**Background**

Small workshops, garages and maintenance crews lift with a hand chain hoist hung under an overhead I-beam. They need a push trolley: a wheeled carriage that runs on the beam's lower flange, carries the hoist and is pushed along by hand with the load. Crews move it between beams of different widths. We expect to sell 4,000 a year.

**Goals**

- Carry 1,000 kg, and take a proof load of 1,250 kg without permanent set.
- Move the rated load along a level beam with a push of 200 N at most.
- Fit flanges 60 to 200 mm wide and up to 25 mm thick under the wheels, flat or tapered up to 14%, on straight beams and curves down to 1 m radius.
- Let one person change the width with no loose parts to count or lose. The setting must hold in use.
- Stay on the beam if a wheel or its axle breaks, or if the trolley is tipped.

**Constraints**

- The hoist's top hook needs a free opening of at least 27 x 31 mm and closes round a section of at most 20 mm.
- Headroom is short: the hook may seat no more than 100 mm below the surface the wheels run on.
- Nothing may stand more than 175 mm from the beam's centreline, because of pipes and columns.
- Beams have end stops across the flange, 40 mm high. The trolley must meet them before its wheels do, with the hook's centre within 130 mm of the stop.
- Mass is 10 kg at most, since it is fitted from a ladder.
- Use is indoors, in dust and occasional damp. The wheels must need no greasing.
- Factory cost is €45 at most.

## Design

## What 1,000 kg does on a beam's edge

The hook pulls 9,810 N. Each side of the trolley carries 4,905 N and each of four wheels 2,452 N; proof adds a quarter.

The wheels stand inboard of whatever holds them, so every side piece is bent as well as pulled. A 14% taper can also push each side outward with 4,905 x 0.14 = 687 N. The widest beam is the worst case for anything that spans it.

## Two sides and one bar

Two side plates carry two wheels each. One bar joins them under the beam, with a ring at its middle for the hook.

| Question | Chosen | Alternative | Why it loses |
|---|---|---|---|
| Setting the width | Bar with a right-hand and a left-hand thread | Plain bar, spacer washers, nuts | Loose parts to count |
| Holding the hook | Ring forged into the bar | Shackle on a plain bar | 25 flange + 4 gap + 12 shackle + 30 bar + 31 opening = 102 mm; it can also slide off centre |
| Thread pitch | 1.5 mm | 3.5 mm, standard coarse | See below |
| Wheel bearing | One sealed ball bearing | Greased bush on a 15 mm axle | 9,810 x 0.15 x 7.5/32.5 = 340 N of push |
| Meeting the end stops | Arms bent from the plates | Welded buffers | Four more pieces and welds |
| Wheel blank | Forging | 92 mm bar | 1.7 kg of steel for a 0.7 kg wheel; the €45 decides |

## Setting the gap by half turns

I want 1.5 to 3 mm between each wheel flange and the beam's edge, so the total play may lie anywhere from 3 to 6 mm. The ring must end upright, which happens every half turn. With M30 x 1.5 a half turn changes the width by 1.5 mm, so a setting in that window always exists. The coarse thread steps 3.5 mm and can miss it.

The lead angle is atan(1.5 / (π x 29)) = 0.94 degrees. Greased steel has a friction angle of 5 degrees or more, so the thread holds itself, and the hook keeps the bar from turning.

## The bar at 200 mm

With the load on the beam's edges, 100 mm from the centre, the moment at the thread relief is 4,905 x (100 - 38) = 304 N·m. The relief is 27.7 mm across (2,087 mm³), which gives 146 MPa, or 182 at proof.

The ring is 17 mm thick. Its lower limb, taken as a fixed beam of 48 mm, bears 9,810 x 48/8/482 = 122 MPa. The bar's own bending adds 490 N·m / 52 mm / 227 mm² = 42 MPa.

Structural steel would pass proof. But this piece has no second load path, so I choose 42CrMo4 at about 30 HRC. It yields near 750 MPa, above four times the worst of these at the rated load, 122 + 42 = 164 MPa in the ring.

The thread alone would let a plate be screwed right off, and the bar's ends must never sit inside the bosses under load. So a 5 x 40 mm spring pin crosses each end, and the boss meets it while still on full thread. To pass a 200 mm flange, each boss must open to 100 + 35.5 wheel + 21.5 boss = 157 mm from the centre; the pin stops it at 158.5 mm. That makes the bar 338 mm long, with its ends 169 mm from the centre. A 304 mm bar would end at 152 mm, inside the open boss. At a 200 mm flange each end stands 31.5 mm out of its boss, and the trolley still has full thread at 240 mm.

Turned by hand with 15 N·m, a boss presses on its pin with 15 N·m / (14.5 x tan 5.94° + 18 x tan 5°) mm = 4.9 kN. The pin holds 17.5 kN in double shear.

## Thread where the plate is too thin

Each side twists its thread with up to 4,905 x 30 mm + 687 x 71 mm = 196 N·m. Cut in the 8 mm plate alone, the thread would see 6 x 196 N·m / (30 x 8²) = 612 MPa of bearing pressure, far above the 355 MPa yield. A welded boss gives 20 mm of thread. About its middle the moment is 228 N·m, and the pressure 6 x 228 N·m / (30 x 20²) = 114 MPa.

The plate itself takes 4,905 x 30 mm + 687 x 46 mm = 179 N·m just above the boss. Over its full 162 x 8 mm section that is 103 MPa. The boss gathers it into a narrower strip, where I estimate 190 MPa, or 240 at proof. At 6 mm the same strip would reach about 420 MPa at proof, so the plate is 8 mm.

## Wheels for flat and tapered flanges

With a rolling arm of 0.5 mm, a 65 mm tread needs 9,810 x 0.5/32.5 = 151 N. A 45 mm tread would need 218 N. The tread is cylindrical for about 8 mm and then crowned, so a tapered flange meets a curve and not a corner.

The 6302 bearing has a static rating of 5.4 kN, 2.2 times the wheel load. A 6202 on the same axle has 3.75 kN, or 1.5 times, with little left for off-centre loads. The 6302's balls run 20.5 mm from the plate, between the middle of the flat-beam contact (about 18 mm) and the tapered one (26 mm).

## Staying on the beam

The arms reach 31 mm inboard and pass 8.5 mm above the flange. If an axle breaks, they land on it. They also stand 14.5 mm beyond the wheels, so they reach an end stop first. A lug under each wheel passes below the flange, with 4 mm to spare at 25 mm thickness, and catches a tipping trolley.

## Materials and processes

| Piece | Material | Process | What it asks of the shape |
|---|---|---|---|
| Side plates, 2 | S355, cold-forming grade | Laser cut, bent, axle holes reamed; powder coated after welding | One thickness, 10 mm bend radius |
| Bosses, 2 | S355 | Turned from tube; tapped after welding | One blank for both hands, a locating shoulder |
| Eye bar | 42CrMo4 | Drop forged, heat treated, turned, threaded, cross-drilled, zinc plated | Parting line in the ring's plane, thread reliefs |
| Wheels, 4 | C45 | Forged, turned, tread induction hardened, seat ground | Draft, stock on turned faces |
| Axles, 4 | S355 | Turned from bar | Seat, shoulder and groove in one chucking |
| Lugs, 4 | S235 | Blanked | One thickness, rounded corners |
| Bearing covers, 4 | DC01 | Pierced and blanked, blackened | Flat ring |
| Nameplate | Aluminium 5052 | Laser cut | Holes clear of the edges |

Bought: four bearings, four shaft circlips, four bore circlips, four grooved pins and two spring pins, all standard sizes.

## Order of assembly

1. Weld a boss, two axles and two lugs to each plate, with the bearing seats covered.
2. Tap one boss right-hand and one left-hand. Coat, with threads and seats masked.
3. Load each wheel from its back: cover, bearing, bore circlip.
4. Slide the wheels on and fit the shaft circlips through the covers.
5. Pin on the nameplate.
6. Grease both shanks, start them together so that the ring stays centred, and turn the bar to the beam's width.
7. Drive a spring pin through each end of the bar.
8. Apply the proof load on a beam.

## Check against the brief

| Target | Verdict |
|---|---|
| 1,000 kg, proof 1,250 kg | To be tested: the bar passes by calculation and the plates by an estimate; the welds are not worked out, and must be before release |
| Push of 200 N | To be tested; 151 N estimated |
| Flanges 60 to 200 mm, 25 mm thick, 14% taper | Met: the bar adjusts from 50 to 240 mm, with room for 29 mm under the wheels; the crown, 22 to 35.5 mm from the plate, reaches a 14% slope at 26 mm |
| 1 m curve | Met, narrowly: on a 60 mm flange with a 5 mm web the wheels clear the web by 3 mm and the arms by 4.5 mm when the trolley runs square; at least 1 mm is left at full skew |
| No loose parts; setting holds | Met: the pins keep both sides on the bar, and the lead angle of 0.94 degrees is below the 5 of friction |
| Stays on the beam | Arms overlap the flange by 12 mm or more when the trolley runs square on a straight beam, and by less when it skews or on a curve; the lugs overlap it by 26 - 13 - 6 = 7 mm on a straight beam; the strength of both is to be worked out and tested |
| Hook opening and section | Met: 30.6 x 34.6 mm, and 17.4 mm over the forging land |
| Hook seat 100 mm | Met: 88 to 89 mm |
| 175 mm from the centreline | Met: 169 + 3 = 172 mm with full side play, and 53² / 2,000 = 1.4 mm more on a 1 m curve |
| Stop to hook 130 mm | Met: 113.5 mm |
| 10 kg | Met: plates 3.3 + wheels 2.9 + bar 1.8 + rest 1.2, together about 9.2 kg |
| Wheels need no greasing | Met: sealed bearings, which also keep out dust. Most other steel is coated or plated against damp; the blackened covers, circlips and pins are to be tested in it |
| €45 | Not costed, which must be done for 4,000 a year before release; served by forged wheels, one boss blank, one bearing per wheel and bent arms |

Trade-offs I accept, except the first and the last:

- A lever through the ring could shear a stop pin, at about 54 N·m. The width is to be set by hand. This stays open: the pin must be thicker, or the nameplate must forbid levers.
- Going from the narrowest to the widest beam takes about 47 turns, and the threads must be kept greased.
- On a 50 mm flange the arms would scrape the web in a 0.7 m curve.
- Breaking strength at four times the rating is not shown for the plates. The strip beside the boss would see 4 x 190 = 760 MPa, over twice its yield, so the plates must be thicker or ribbed unless a collapse sum shows that their full width holds. Before release, a welded trolley must hold 4 x 9,810 N = 39.2 kN on a 14% tapered beam without letting go.

design.py (build123d, millimetres) builds the pieces and their assembly, and ends with product, the parts list, where each made piece names the folder of its shop programs. Its other words: bodies: what moves as one, the first standing still; joins: how the copies of a body hold; joints: a tree, each at 0 in the pose drawn; lifted: off the floor for this move; stops: copies that meet at the end of a range; rolls: how it runs on the floor; order: each copy with the way it comes from, and how far; show: about six seconds of the product at work; along: threaded on before the wire is fixed; carries: the load of its use; yearly: how many are made in a year; spec: the ratings, loads, sizes and flows of such a product.

FILE: design.py
import math

from build123d import *


# Side plate; heights count from the axles toward the bar
PLATE_T = 8
PLATE_W, TOP_W = 162, 54
SHOULDER_H, TOP_H = 93.5, 137
CORNER_R, NECK_R = 10, 12
LENGTH = 227  # over the bent arms
ARM_LOW, ARM_HIGH = -18.5, 24
ARM_REACH, ARM_TIP_R, BEND_R = 31, 4, 10
WHEELBASE = 106
BAR_H = 103.5
SPAN, EYE_TURN = 202, -20  # as set: between the plates, and the eye's angle from upright

# Eye bar
THREAD_D, PITCH = 30, 1.5  # ISO metric fine, one shank of each hand
BAR_L, BAR_CHAMFER = 338, 2.5
EYE_W, EYE_H, RING_D = 31, 35, 17
COLLAR_X, COLLAR_D = 36.5, 35
COLLAR_ROWS = [(19, 2, 4), (21, 7, 11), (25, 11, 17.5), (29, 14, 19), (33, 16.5, 18)]  # along the bar, half depth, half height
BLEND_R = 7
FLASH_W, FLASH_H = 4, 0.2  # the land that trimming and piercing leave round the ring
RELIEF_D, RELIEF_FLOOR, RELIEF_W, RELIEF_R = 27.7, 3.2, 5.2, 1.5
CENTRE_D = 5  # 60 degree centre holes
CENTRE_DEPTH = CENTRE_D / 2 / math.tan(math.radians(30))

# Stop pin through each end of the bar, spring pin ISO 8752 5 x 40, drawn closed; a boss meets it once the wheels clear a 200 mm flange
STOP_D, STOP_BORE, STOP_L, STOP_AT = 5, 3, 40, 161

BOSS_D, BOSS_PROUD, BOSS_SPIGOT_D, BOSS_CHAMFER = 50, 13.5, 40, 1
BOSS_HOLE_D = BOSS_SPIGOT_D + 0.6

# Anti-tilt lug
LUG_T, LUG_REACH, LUG_FOOT_W = 5, 26, 12
LUG_LOW, LUG_NOTCH, LUG_HIGH = 48, 61.5, 80.5
LUG_R = 2.5

# Wheel; depths count from the plate's inner face
TREAD_D, FLANGE_D, FACE_D = 65, 92, 58
WHEEL_BACK, FLANGE_RIM, FLANGE_ROOT, CROWN_FROM, WHEEL_FACE = 3, 10.5, 13, 22, 35.5
WHEEL_EDGE_R = 1.5
MOUTH_D = 35
CHAMFER = 0.5

# Ball bearing 6302-2RS C3, static rating 5.4 kN; it goes in from the wheel's back and clamps the cover against the shoulder
BEARING_BORE, BEARING_D, BEARING_W, RACE_D, RACE_GAP = 15, 42, 13, 23.7, 0.5
BEARING_AT = 14  # its balls run between the load lines of flat and tapered beams
WHEEL_SEAT_D, AXLE_SEAT_D = BEARING_D - 0.02, BEARING_BORE - 0.01  # N7 for the ring that turns, g6 for the other
LEAD_D, SEAT_R = BEARING_D + 0.2, 0.5  # the bore that guides it to its seat, and the seat's corner
COVER_HOLE_D = 25
COVER_D, COVER_T = BEARING_D - 1, 1
GROOVE_PLAY = 0.1
CLIP_AT = BEARING_AT + BEARING_W
SHOULDER_AT = CLIP_AT + COVER_T

# Shaft circlip DIN 471 15 x 1
SHAFT_T, SHAFT_GROOVE = 1, 14.3
SHAFT_LUG, SHAFT_B, SHAFT_HOLE, SHAFT_WIDE, SHAFT_GAP = 3.6, 2.2, 1.7, 3.4, 3.3

# Bore circlip DIN 472 42 x 1.75, behind the bearing
BORE_T, BORE_GROOVE = 1.75, 44.5
BORE_LUG, BORE_B, BORE_HOLE, BORE_GAP = 5.9, 4.1, 2.5, 7.1
BORE_CLIP_AT = BEARING_AT - BORE_T - GROOVE_PLAY

# Stub axle
AXLE_END = 33.5
AXLE_HOLE_D, AXLE_COLLAR_D, AXLE_SHOULDER_D = 18, 24, 22
AXLE_SPIGOT_D = AXLE_HOLE_D - 0.06

# Nameplate, and its grooved pins ISO 8746 2 x 6
LABEL_W, LABEL_H, LABEL_T, LABEL_R, LABEL_AT = 68, 48, 0.5, 1.5, 8
PIN_INSET = 4
LABEL_HOLE_D = 2.6
PIN_D, PIN_L, PIN_HEAD_D, PIN_HEAD_H, PIN_TIP = 2, 6, 3.5, 1.2, 0.6  # three ridges, 2.15 across, grip the hole; drawn plain
PIN_HOLE_DEPTH = 6.5

AXLES = [(side * WHEELBASE / 2, 0) for side in (-1, 1)]
PINS = [(u * (LABEL_W / 2 - PIN_INSET), v * (LABEL_H / 2 - PIN_INSET)) for u in (-1, 1) for v in (-1, 1)]
LUG_CORNERS = [(0, LUG_LOW), (LUG_FOOT_W, LUG_LOW), (LUG_FOOT_W, LUG_NOTCH), (LUG_REACH, LUG_NOTCH), (LUG_REACH, LUG_HIGH), (0, LUG_HIGH)]
BOSS_L = PLATE_T + BOSS_PROUD
BEND_FROM = LENGTH / 2 - PLATE_T - BEND_R
BASE = (Align.CENTER, Align.CENTER, Align.MIN)


def plate_outline(arm_end):
    """The plate's flat outline, with its arms running out to arm_end."""
    with BuildSketch() as outline:
        with BuildLine():
            Polyline((0, ARM_LOW), (arm_end, ARM_LOW), (arm_end, ARM_HIGH), (PLATE_W / 2, ARM_HIGH),
                     (PLATE_W / 2, SHOULDER_H), (TOP_W / 2, TOP_H), (0, TOP_H))
            mirror(about=Plane.YZ)
        make_face()
        fillet([v for v in outline.vertices() if v.X and v.Y > ARM_HIGH], CORNER_R)
        fillet([v for v in outline.vertices() if abs(v.X) < arm_end and v.Y == ARM_HIGH], NECK_R)
        with Locations((0, BAR_H)):
            Circle(BOSS_HOLE_D / 2, mode=Mode.SUBTRACT)
    return outline.sketch


def make_side_plate():
    """The inner face lies on z = 0, and the anti-drop arms bend up from it."""
    with BuildPart() as plate:
        extrude(plate_outline(BEND_FROM), amount=PLATE_T, dir=(0, 0, -1))
        with BuildSketch(Plane.XZ.offset(-ARM_HIGH)):
            with BuildLine():
                inside = BEND_FROM + BEND_R
                CenterArc((BEND_FROM, BEND_R), BEND_R, -90, 90)
                CenterArc((BEND_FROM, BEND_R), BEND_R + PLATE_T, -90, 90)
                Polyline((inside, BEND_R), (inside, ARM_REACH), (LENGTH / 2, ARM_REACH), (LENGTH / 2, BEND_R))
                Line((BEND_FROM, 0), (BEND_FROM, -PLATE_T))
            make_face()
            mirror(about=Plane.YZ)
        extrude(amount=ARM_HIGH - ARM_LOW, dir=(0, -1, 0))
        fillet(plate.edges().filter_by(Axis.X).group_by(Axis.Z)[-1], ARM_TIP_R)
        with Locations(AXLES):
            CounterSinkHole(AXLE_HOLE_D / 2, AXLE_HOLE_D / 2 + CHAMFER, PLATE_T, counter_sink_angle=90)
    return plate.part


def make_drilled_side_plate():
    with BuildPart() as plate:
        add(make_side_plate())
        with Locations((0, LABEL_AT, -PLATE_T)), Locations(PINS):
            Cylinder(PIN_D / 2, PIN_HOLE_DEPTH, align=BASE, mode=Mode.SUBTRACT)
    return plate.part


def make_boss():
    """Both bosses are one blank until they are tapped, after welding; the spigot ends flush with the plate's inner face, on z = 0."""
    with BuildPart() as boss:
        with BuildSketch(Plane.XZ) as section:
            Polygon((THREAD_D / 2, 0), (THREAD_D / 2, -BOSS_L), (BOSS_D / 2, -BOSS_L), (BOSS_D / 2, -PLATE_T),
                    (BOSS_SPIGOT_D / 2, -PLATE_T), (BOSS_SPIGOT_D / 2, 0), align=None)
            chamfer(section.vertices().group_by(Axis.Y)[0], BOSS_CHAMFER)
            chamfer(section.vertices().group_by(Axis.Y)[-1], CHAMFER)
        revolve(axis=Axis.Z)
    return boss.part


def make_lug():
    with BuildPart() as lug:
        with BuildSketch() as outline:
            Polygon(LUG_CORNERS, align=None)
            fillet(outline.vertices(), LUG_R)
        extrude(amount=LUG_T / 2, both=True)
    return lug.part


def make_axle():
    with BuildPart() as axle:
        with BuildSketch(Plane.XZ) as section:
            taper = (AXLE_COLLAR_D - AXLE_SHOULDER_D) / 2
            Polygon((0, -PLATE_T), (AXLE_SPIGOT_D / 2, -PLATE_T), (AXLE_SPIGOT_D / 2, 0), (AXLE_COLLAR_D / 2, 0),
                    (AXLE_COLLAR_D / 2, BEARING_AT - taper), (AXLE_SHOULDER_D / 2, BEARING_AT), (AXLE_SEAT_D / 2, BEARING_AT),
                    (AXLE_SEAT_D / 2, AXLE_END), (0, AXLE_END), align=None)
            chamfer(section.vertices().sort_by_distance((AXLE_SEAT_D / 2, AXLE_END))[0], CHAMFER)
            with Locations((SHAFT_GROOVE / 2, CLIP_AT)):
                Rectangle(BEARING_BORE, SHAFT_T + GROOVE_PLAY, align=Align.MIN, mode=Mode.SUBTRACT)
        revolve(axis=Axis.Z)
    return axle.part


def wheel_section():
    """Half the wheel's section, without its circlip groove: x is the radius, y the depth."""
    with BuildSketch() as section:
        with BuildLine():
            Polyline((FACE_D / 2, WHEEL_FACE), (MOUTH_D / 2, WHEEL_FACE), (MOUTH_D / 2, SHOULDER_AT), (WHEEL_SEAT_D / 2, SHOULDER_AT),
                     (WHEEL_SEAT_D / 2, BORE_CLIP_AT), (LEAD_D / 2, BORE_CLIP_AT), (LEAD_D / 2, WHEEL_BACK), (FLANGE_D / 2, WHEEL_BACK),
                     (FLANGE_D / 2, FLANGE_RIM), (TREAD_D / 2, FLANGE_ROOT), (TREAD_D / 2, CROWN_FROM))
            TangentArc((TREAD_D / 2, CROWN_FROM), (FACE_D / 2, WHEEL_FACE), tangent=(0, 1))  # crown, for tapered beam flanges
        make_face()
        fillet([v for v in section.vertices() if v.X > BORE_GROOVE / 2 and abs(v.Y - CROWN_FROM) > 0.1], WHEEL_EDGE_R)
        fillet(section.vertices().sort_by_distance((WHEEL_SEAT_D / 2, SHOULDER_AT))[0], SEAT_R)
        chamfer(section.vertices().sort_by_distance((MOUTH_D / 2, WHEEL_FACE))[0], CHAMFER)
        chamfer(section.vertices().sort_by_distance((LEAD_D / 2, WHEEL_BACK))[0], CHAMFER)
    return section.sketch


def make_wheel():
    with BuildPart() as wheel:
        with BuildSketch(Plane.XZ):
            add(wheel_section())
            with Locations((0, BORE_CLIP_AT)):
                Rectangle(BORE_GROOVE / 2, BORE_T + GROOVE_PLAY, align=Align.MIN, mode=Mode.SUBTRACT)
        revolve(axis=Axis.Z)
    return wheel.part


def make_eye():
    """The forged ring, and the two collars that flow out of it."""
    with BuildPart() as eye:
        with BuildLine(Plane.XZ) as path:
            EllipticalCenterArc((0, 0), (EYE_H + RING_D) / 2, (EYE_W + RING_D) / 2, start_angle=0, arc_size=360, rotation=90)
        with BuildSketch(Plane(path.line @ 0, z_dir=path.line % 0)):
            Circle(RING_D / 2)
        sweep()
        for x, depth, height in [*COLLAR_ROWS, (COLLAR_X, COLLAR_D / 2, COLLAR_D / 2)]:
            with BuildSketch(Plane.YZ.offset(x)):
                Ellipse(depth, height)
        collar = loft(mode=Mode.PRIVATE)
        add([collar, collar.mirror(Plane.YZ)])
        fillet(eye.edges(Select.NEW), BLEND_R)
        with BuildSketch(Plane.XZ):
            Ellipse(EYE_W / 2 + RING_D + FLASH_H, EYE_H / 2 + RING_D + FLASH_H)
            Ellipse(EYE_W / 2 - FLASH_H, EYE_H / 2 - FLASH_H, mode=Mode.SUBTRACT)
        extrude(amount=FLASH_W / 2, both=True)
    return eye.part


def make_eye_bar():
    with BuildPart() as bar:
        with BuildSketch() as section:
            end, r, neck = BAR_L / 2, THREAD_D / 2, RELIEF_D / 2
            with BuildLine():
                Polyline((COLLAR_X, neck + RELIEF_R), (COLLAR_X, 0), (end - CENTRE_DEPTH, 0), (end, CENTRE_D / 2),
                         (end, r - BAR_CHAMFER), (end - BAR_CHAMFER, r), (COLLAR_X + RELIEF_W, r),
                         (COLLAR_X + RELIEF_FLOOR, neck), (COLLAR_X + RELIEF_R, neck))
                RadiusArc((COLLAR_X + RELIEF_R, neck), (COLLAR_X, neck + RELIEF_R), RELIEF_R)
            make_face()
            mirror(about=Plane.YZ)
        revolve(axis=Axis.X)
        add(make_eye())
        with Locations([(side * STOP_AT, 0) for side in (-1, 1)]):
            Cylinder(STOP_D / 2, 2 * THREAD_D, mode=Mode.SUBTRACT)
    return bar.part


def ring(outside, inside, height, edge=0):
    with BuildPart() as part:
        with BuildSketch():
            Circle(outside / 2)
            Circle(inside / 2, mode=Mode.SUBTRACT)
        extrude(amount=height)
        if edge:
            chamfer(part.edges().filter_by(GeomType.CIRCLE), edge)
    return part.part


def make_cover():
    return ring(COVER_D, COVER_HOLE_D, COVER_T)


def make_inner_race():
    return ring(RACE_D, BEARING_BORE, BEARING_W, CHAMFER)


def make_outer_race():
    return ring(BEARING_D, RACE_D + RACE_GAP, BEARING_W, CHAMFER)


def make_stop_pin():
    return ring(STOP_D, STOP_BORE, STOP_L, CHAMFER / 2)


def label_outline():
    with BuildSketch() as outline:
        RectangleRounded(LABEL_W, LABEL_H, LABEL_R)
        with Locations(PINS):
            Circle(LABEL_HOLE_D / 2, mode=Mode.SUBTRACT)
    return outline.sketch


def make_nameplate():
    with BuildPart() as label:
        extrude(label_outline(), amount=LABEL_T)
    return label.part


def make_grooved_pin():
    with BuildPart() as pin:
        with BuildSketch(Plane.XZ):
            with BuildLine():
                TangentArc((0, PIN_HEAD_H), (PIN_HEAD_D / 2, 0), tangent=(1, 0))
                Polyline((PIN_HEAD_D / 2, 0), (PIN_D / 2, 0), (PIN_D / 2, PIN_TIP - PIN_L), (0.38 * PIN_D, -PIN_L), (0, -PIN_L), (0, PIN_HEAD_H))
            make_face()
        revolve(axis=Axis.Z)
    return pin.part


def make_shaft_circlip():
    inner, across = SHAFT_GROOVE / 2, SHAFT_GAP / 2 + SHAFT_WIDE / 2
    with BuildPart() as clip:
        with BuildSketch() as flat:
            with Locations((0, 0.2 * SHAFT_B)):
                Circle(inner + 0.8 * SHAFT_B)  # the ring thins toward its lugs
            with Locations((-across, -0.6 * inner), (across, -0.6 * inner)):
                Rectangle(SHAFT_WIDE, inner + SHAFT_LUG, align=(Align.CENTER, Align.MAX))
            Circle(inner + SHAFT_LUG, mode=Mode.INTERSECT)
            Circle(inner, mode=Mode.SUBTRACT)
            Rectangle(SHAFT_GAP, inner + 2 * SHAFT_LUG, align=(Align.CENTER, Align.MAX), mode=Mode.SUBTRACT)
            fillet(flat.vertices(), 0.15 * SHAFT_B)
            down = math.sqrt((inner + SHAFT_LUG - SHAFT_HOLE) ** 2 - across**2)
            with Locations((-across, -down), (across, -down)):
                Circle(SHAFT_HOLE / 2, mode=Mode.SUBTRACT)  # for the pliers
        extrude(amount=SHAFT_T)
    return clip.part


def make_bore_circlip():
    outer = BORE_GROOVE / 2
    reach, across = outer - BORE_LUG + BORE_HOLE, BORE_GAP / 2 + BORE_HOLE
    turn = math.asin(across / reach)
    with BuildPart() as clip:
        with BuildSketch() as flat:
            Circle(outer + BORE_B)
            with Locations((0, -0.2 * BORE_B)):
                Circle(outer - 0.8 * BORE_B, mode=Mode.SUBTRACT)  # the ring thins toward its lugs
            with Locations(Rot(Z=math.degrees(turn))), Locations((-BORE_GAP / 4, -outer)):
                Rectangle(2 * BORE_HOLE + BORE_GAP / 2, 2 * BORE_LUG)
            mirror(about=Plane.YZ)
            Circle(outer, mode=Mode.INTERSECT)
            Rectangle(BORE_GAP, 2 * outer, align=(Align.CENTER, Align.MAX), mode=Mode.SUBTRACT)
            fillet(flat.vertices(), 0.2 * BORE_B)
            with Locations([(side * across, -reach * math.cos(turn)) for side in (-1, 1)]):
                Circle(BORE_HOLE / 2, mode=Mode.SUBTRACT)  # for the pliers
        extrude(amount=BORE_T)
    return clip.part


AXLE_Z = FLANGE_D / 2
BAR_Z = AXLE_Z + BAR_H
LEFT = Plane((-SPAN / 2, 0, AXLE_Z), x_dir=(0, 1, 0), z_dir=(1, 0, 0)).location
RIGHT = Rot(Z=180) * LEFT
HUBS = [side * Pos(axle) for side in (LEFT, RIGHT) for axle in AXLES]
STOP_PINS = [Pos(0, 0, BAR_Z) * Rot(X=EYE_TURN) * Pos(side * STOP_AT, 0, -STOP_L / 2) for side in (-1, 1)]
LABEL = RIGHT * Pos(0, LABEL_AT, -PLATE_T) * Rot(Y=180)

if __name__ == "__main__":
    boss, lug, axle, wheel, cover, pin = make_boss(), make_lug(), make_axle(), make_wheel(), make_cover(), make_grooved_pin()
    inner_race, outer_race = make_inner_race(), make_outer_race()
    shaft_circlip, bore_circlip = make_shaft_circlip(), make_bore_circlip()
    stop_pin = make_stop_pin()
    assembly = Compound(children=[
        LEFT * make_side_plate(),  # Side plate-1
        RIGHT * make_drilled_side_plate(),  # Drilled side plate-1
        LEFT * Pos(0, BAR_H) * boss,  # Left-hand boss-1
        RIGHT * Pos(0, BAR_H) * boss,  # Right-hand boss-1
        Pos(0, 0, BAR_Z) * Rot(X=EYE_TURN) * make_eye_bar(),  # Eye bar-1
        *[hub * Rot(Y=-90) * lug for hub in HUBS],  # Lug
        *[hub * axle for hub in HUBS],  # Axle
        *[hub * wheel for hub in HUBS],  # Wheel
        *[hub * Pos(Z=BEARING_AT) * inner_race for hub in HUBS],  # Bearing inner ring
        *[hub * Pos(Z=BEARING_AT) * outer_race for hub in HUBS],  # Bearing outer ring
        *[hub * Pos(Z=CLIP_AT) * shaft_circlip for hub in HUBS],  # Shaft circlip
        *[hub * Pos(Z=CLIP_AT) * cover for hub in HUBS],  # Cover
        *[hub * Pos(Z=BORE_CLIP_AT) * bore_circlip for hub in HUBS],  # Bore circlip
        LABEL * make_nameplate(),  # Nameplate-1
        *[LABEL * Pos(u, v, LABEL_T) * pin for u, v in PINS],  # Grooved pin
        *[place * stop_pin for place in STOP_PINS],  # Stop pin
    ])


def copies(names, numbers):
    return [f"{name}-{n}" for name in names for n in numbers]


def thread(male, start, end):
    # The thread at -x and its boss are left-handed; only the joint's pitch says so here
    return {"male": male, "d": THREAD_D, "pitch": PITCH, "from": start, "to": end}


def side_steps(plate, boss, numbers, inward):
    """One side is welded up, tapped, coated, and then given its wheels."""
    way, back = [inward, 0, 0], [-inward, 0, 0]
    steps = [{"put": [plate]}, {"put": [boss], "from": back, "travel": 30},
             {"put": copies(["Axle"], numbers), "from": way, "travel": 30},
             {"put": copies(["Lug"], numbers), "from": way, "travel": 30}]
    for n in numbers:
        stack = [{"put": copies(names, [n]), "from": back, "travel": 30} for names in (["Cover"], ["Bearing outer ring", "Bearing inner ring"], ["Bore circlip"])]
        steps += [{"group": f"wheel {n}", "steps": [{"put": [f"Wheel-{n}"]}, *stack]}, {"put": [f"@wheel {n}"], "from": way, "travel": 45}]
    return steps + [{"put": copies(["Shaft circlip"], numbers), "from": way, "travel": 20}]


BLUE, BLACK = "#1433d6 paint", "black paint"
BEARING = {"bought": "ball bearing 6302-2RS C3, 15 x 42 x 13, sealed and greased", "material": "bearing steel 100Cr6", "finish": "steel"}
ALL, ON_PLATE, IN_WHEEL = (1, 2, 3, 4), ["Lug", "Axle", "Bearing inner ring", "Shaft circlip"], ["Wheel", "Bearing outer ring", "Cover", "Bore circlip"]
PLATE_OF = {1: "Side plate-1", 2: "Side plate-1", 3: "Drilled side plate-1", 4: "Drilled side plate-1"}
CLOSE = (SPAN / 2 - COLLAR_X) / PITCH * 360  # degrees, until the bosses meet the collars
OPEN = (STOP_AT - STOP_D / 2 - BOSS_L - SPAN / 2) / PITCH * 360  # until they meet the stop pins, still on full thread (beams of 50 to 240, from 58 on a 0.7 m curve)
SETTING = 20 * 360 - EYE_TURN  # twenty turns close it onto a 110 mm beam flange, with the eye upright
RATED = 9810  # N

product = {
    "name": "Push beam trolley, 1 t",
    "yearly": 4000,

    "pieces": {
        # Both plates are S355MC, the cold-forming grade, which bends at one thickness; the blue is powder coat
        "Side plate": {"folder": "side_plate", "material": "structural steel S355", "finish": BLUE},
        "Drilled side plate": {"folder": "drilled_side_plate", "material": "structural steel S355", "finish": BLUE},
        "Left-hand boss": {"folder": "left_boss", "material": "structural steel S355", "finish": BLUE, "threads": [thread(False, [0, 0, 0], [0, 0, -BOSS_L])]},
        "Right-hand boss": {"folder": "right_boss", "material": "structural steel S355", "finish": BLUE, "threads": [thread(False, [0, 0, 0], [0, 0, -BOSS_L])]},
        # The forging is quenched and tempered to 30 HRC before it is turned; both threads get lithium grease (NLGI 2) at assembly
        "Eye bar": {"folder": "eye_bar", "material": "alloy steel 42CrMo4", "finish": "zinc steel",
                    "threads": [thread(True, [side * BAR_L / 2, 0, 0], [side * (COLLAR_X + RELIEF_W), 0, 0]) for side in (-1, 1)]},
        "Lug": {"folder": "lug", "material": "mild steel S235", "finish": BLUE},
        "Axle": {"folder": "axle", "material": "structural steel S355", "finish": BLUE},
        "Wheel": {"folder": "wheel", "material": "steel C45", "finish": BLACK},  # tread induction hardened
        "Cover": {"folder": "cover", "material": "steel DC01", "finish": "blackened steel"},
        "Nameplate": {"folder": "nameplate", "material": "aluminium 5052-H32", "finish": "aluminium"},
        # One sealed, greased bearing, drawn as two plain rings
        "Bearing inner ring": {**BEARING, "grams": 22},
        "Bearing outer ring": {**BEARING, "grams": 62},
        "Shaft circlip": {"bought": "shaft circlip DIN 471 15 x 1, groove 14.3 x 1.1", "material": "spring steel", "finish": "blackened spring steel", "grams": 0.7},
        "Bore circlip": {"bought": "bore circlip DIN 472 42 x 1.75, groove 44.5 x 1.85", "material": "spring steel", "finish": "blackened spring steel", "grams": 5.4},
        "Grooved pin": {"bought": "grooved pin 2 x 6, round head, steel, ISO 8746", "material": "mild steel", "finish": "zinc steel", "grams": 0.2},
        "Stop pin": {"bought": "slotted spring pin ISO 8752 5 x 40, heavy duty", "material": "spring steel", "finish": "blackened spring steel", "grams": 4},
    },
    "bodies": {
        "left side": ["Side plate-1", "Left-hand boss-1", *copies(ON_PLATE, (1, 2))],
        "bar": ["Eye bar-1", *copies(["Stop pin"], (1, 2))],
        "right side": ["Drilled side plate-1", "Right-hand boss-1", "Nameplate-1", *copies(ON_PLATE, (3, 4)), *copies(["Grooved pin"], ALL)],
        **{f"wheel {n}": copies(IN_WHEEL, [n]) for n in ALL},
    },
    "joins": [
        # The weld beads aren't drawn
        ["Left-hand boss-1", "Side plate-1", "weld"], ["Right-hand boss-1", "Drilled side plate-1", "weld"],  # 6 mm MIG fillets, outside
        *[[f"Lug-{n}", PLATE_OF[n], "weld"] for n in ALL],  # 4 mm MIG fillets, both sides
        *[[f"Axle-{n}", PLATE_OF[n], "weld"] for n in ALL],  # 5 mm MIG fillet round the collar, with a copper sleeve over the seat
        *[[f"Bearing outer ring-{n}", f"Wheel-{n}", "press"] for n in ALL],
        # The circlips are sprung into their grooves with pliers
        *[[f"Shaft circlip-{n}", f"Axle-{n}", "snap"] for n in ALL],
        *[[f"Bore circlip-{n}", f"Wheel-{n}", "snap"] for n in ALL],
        *[[f"Grooved pin-{n}", "Drilled side plate-1", "press"] for n in ALL],
        *[[f"Stop pin-{n}", "Eye bar-1", "press"] for n in (1, 2)],
    ],

    "joints": [
        {"name": "left thread", "type": "screw", "on": "left side", "moves": "bar", "at": [-SPAN / 2, 0, BAR_Z], "axis": [1, 0, 0],
         "pitch": -PITCH, "range": [-OPEN, CLOSE], "lifted": True},
        {"name": "right thread", "type": "screw", "on": "bar", "moves": "right side", "at": [SPAN / 2, 0, BAR_Z], "axis": [1, 0, 0],
         "pitch": PITCH, "range": [-CLOSE, OPEN], "lifted": True},
        *[{"name": f"wheel {n}", "type": "hinge", "on": "left side" if n < 3 else "right side", "moves": f"wheel {n}", "at": list(hub.position), "axis": [1, 0, 0]} for n, hub in zip(ALL, HUBS)],
    ],
    "stops": [{"joint": "left thread", "at": CLOSE, "between": ["Eye bar-1", "Left-hand boss-1"]},
              {"joint": "right thread", "at": -CLOSE, "between": ["Eye bar-1", "Right-hand boss-1"]},
              {"joint": "left thread", "at": -OPEN, "between": ["Stop pin-1", "Left-hand boss-1"]},
              {"joint": "right thread", "at": OPEN, "between": ["Stop pin-2", "Right-hand boss-1"]}],
    "rolls": {"along": [0, 1, 0], "wheels": [[f"wheel {n}", f"Wheel-{n}"] for n in ALL]},
    "order": [
        *side_steps("Side plate-1", "Left-hand boss-1", (1, 2), 1),
        {"put": ["Eye bar-1"], "from": [1, 0, 0], "travel": 80},
        {"group": "right side", "steps": [
            *side_steps("Drilled side plate-1", "Right-hand boss-1", (3, 4), -1),
            {"put": ["Nameplate-1"], "from": [1, 0, 0], "travel": 20},
            {"put": copies(["Grooved pin"], ALL), "from": [1, 0, 0], "travel": 20}]},
        {"put": ["@right side"], "from": [1, 0, 0], "travel": 100},
        {"put": copies(["Stop pin"], (1, 2)), "from": list((Rot(X=EYE_TURN) * Pos(Z=1)).position), "travel": 60},
    ],
    "show": [{"move": {"left thread": SETTING, "right thread": -SETTING}, "seconds": 3.5},
             {"move": {"roll": 300}, "seconds": 1.5}, {"move": {"roll": 0}, "seconds": 1.5}],
    "carries": [{"on": ["Eye bar-1"], "newtons": RATED}],
    "spec": {"size": [BAR_L, LENGTH, None], "grams": 9200},
}
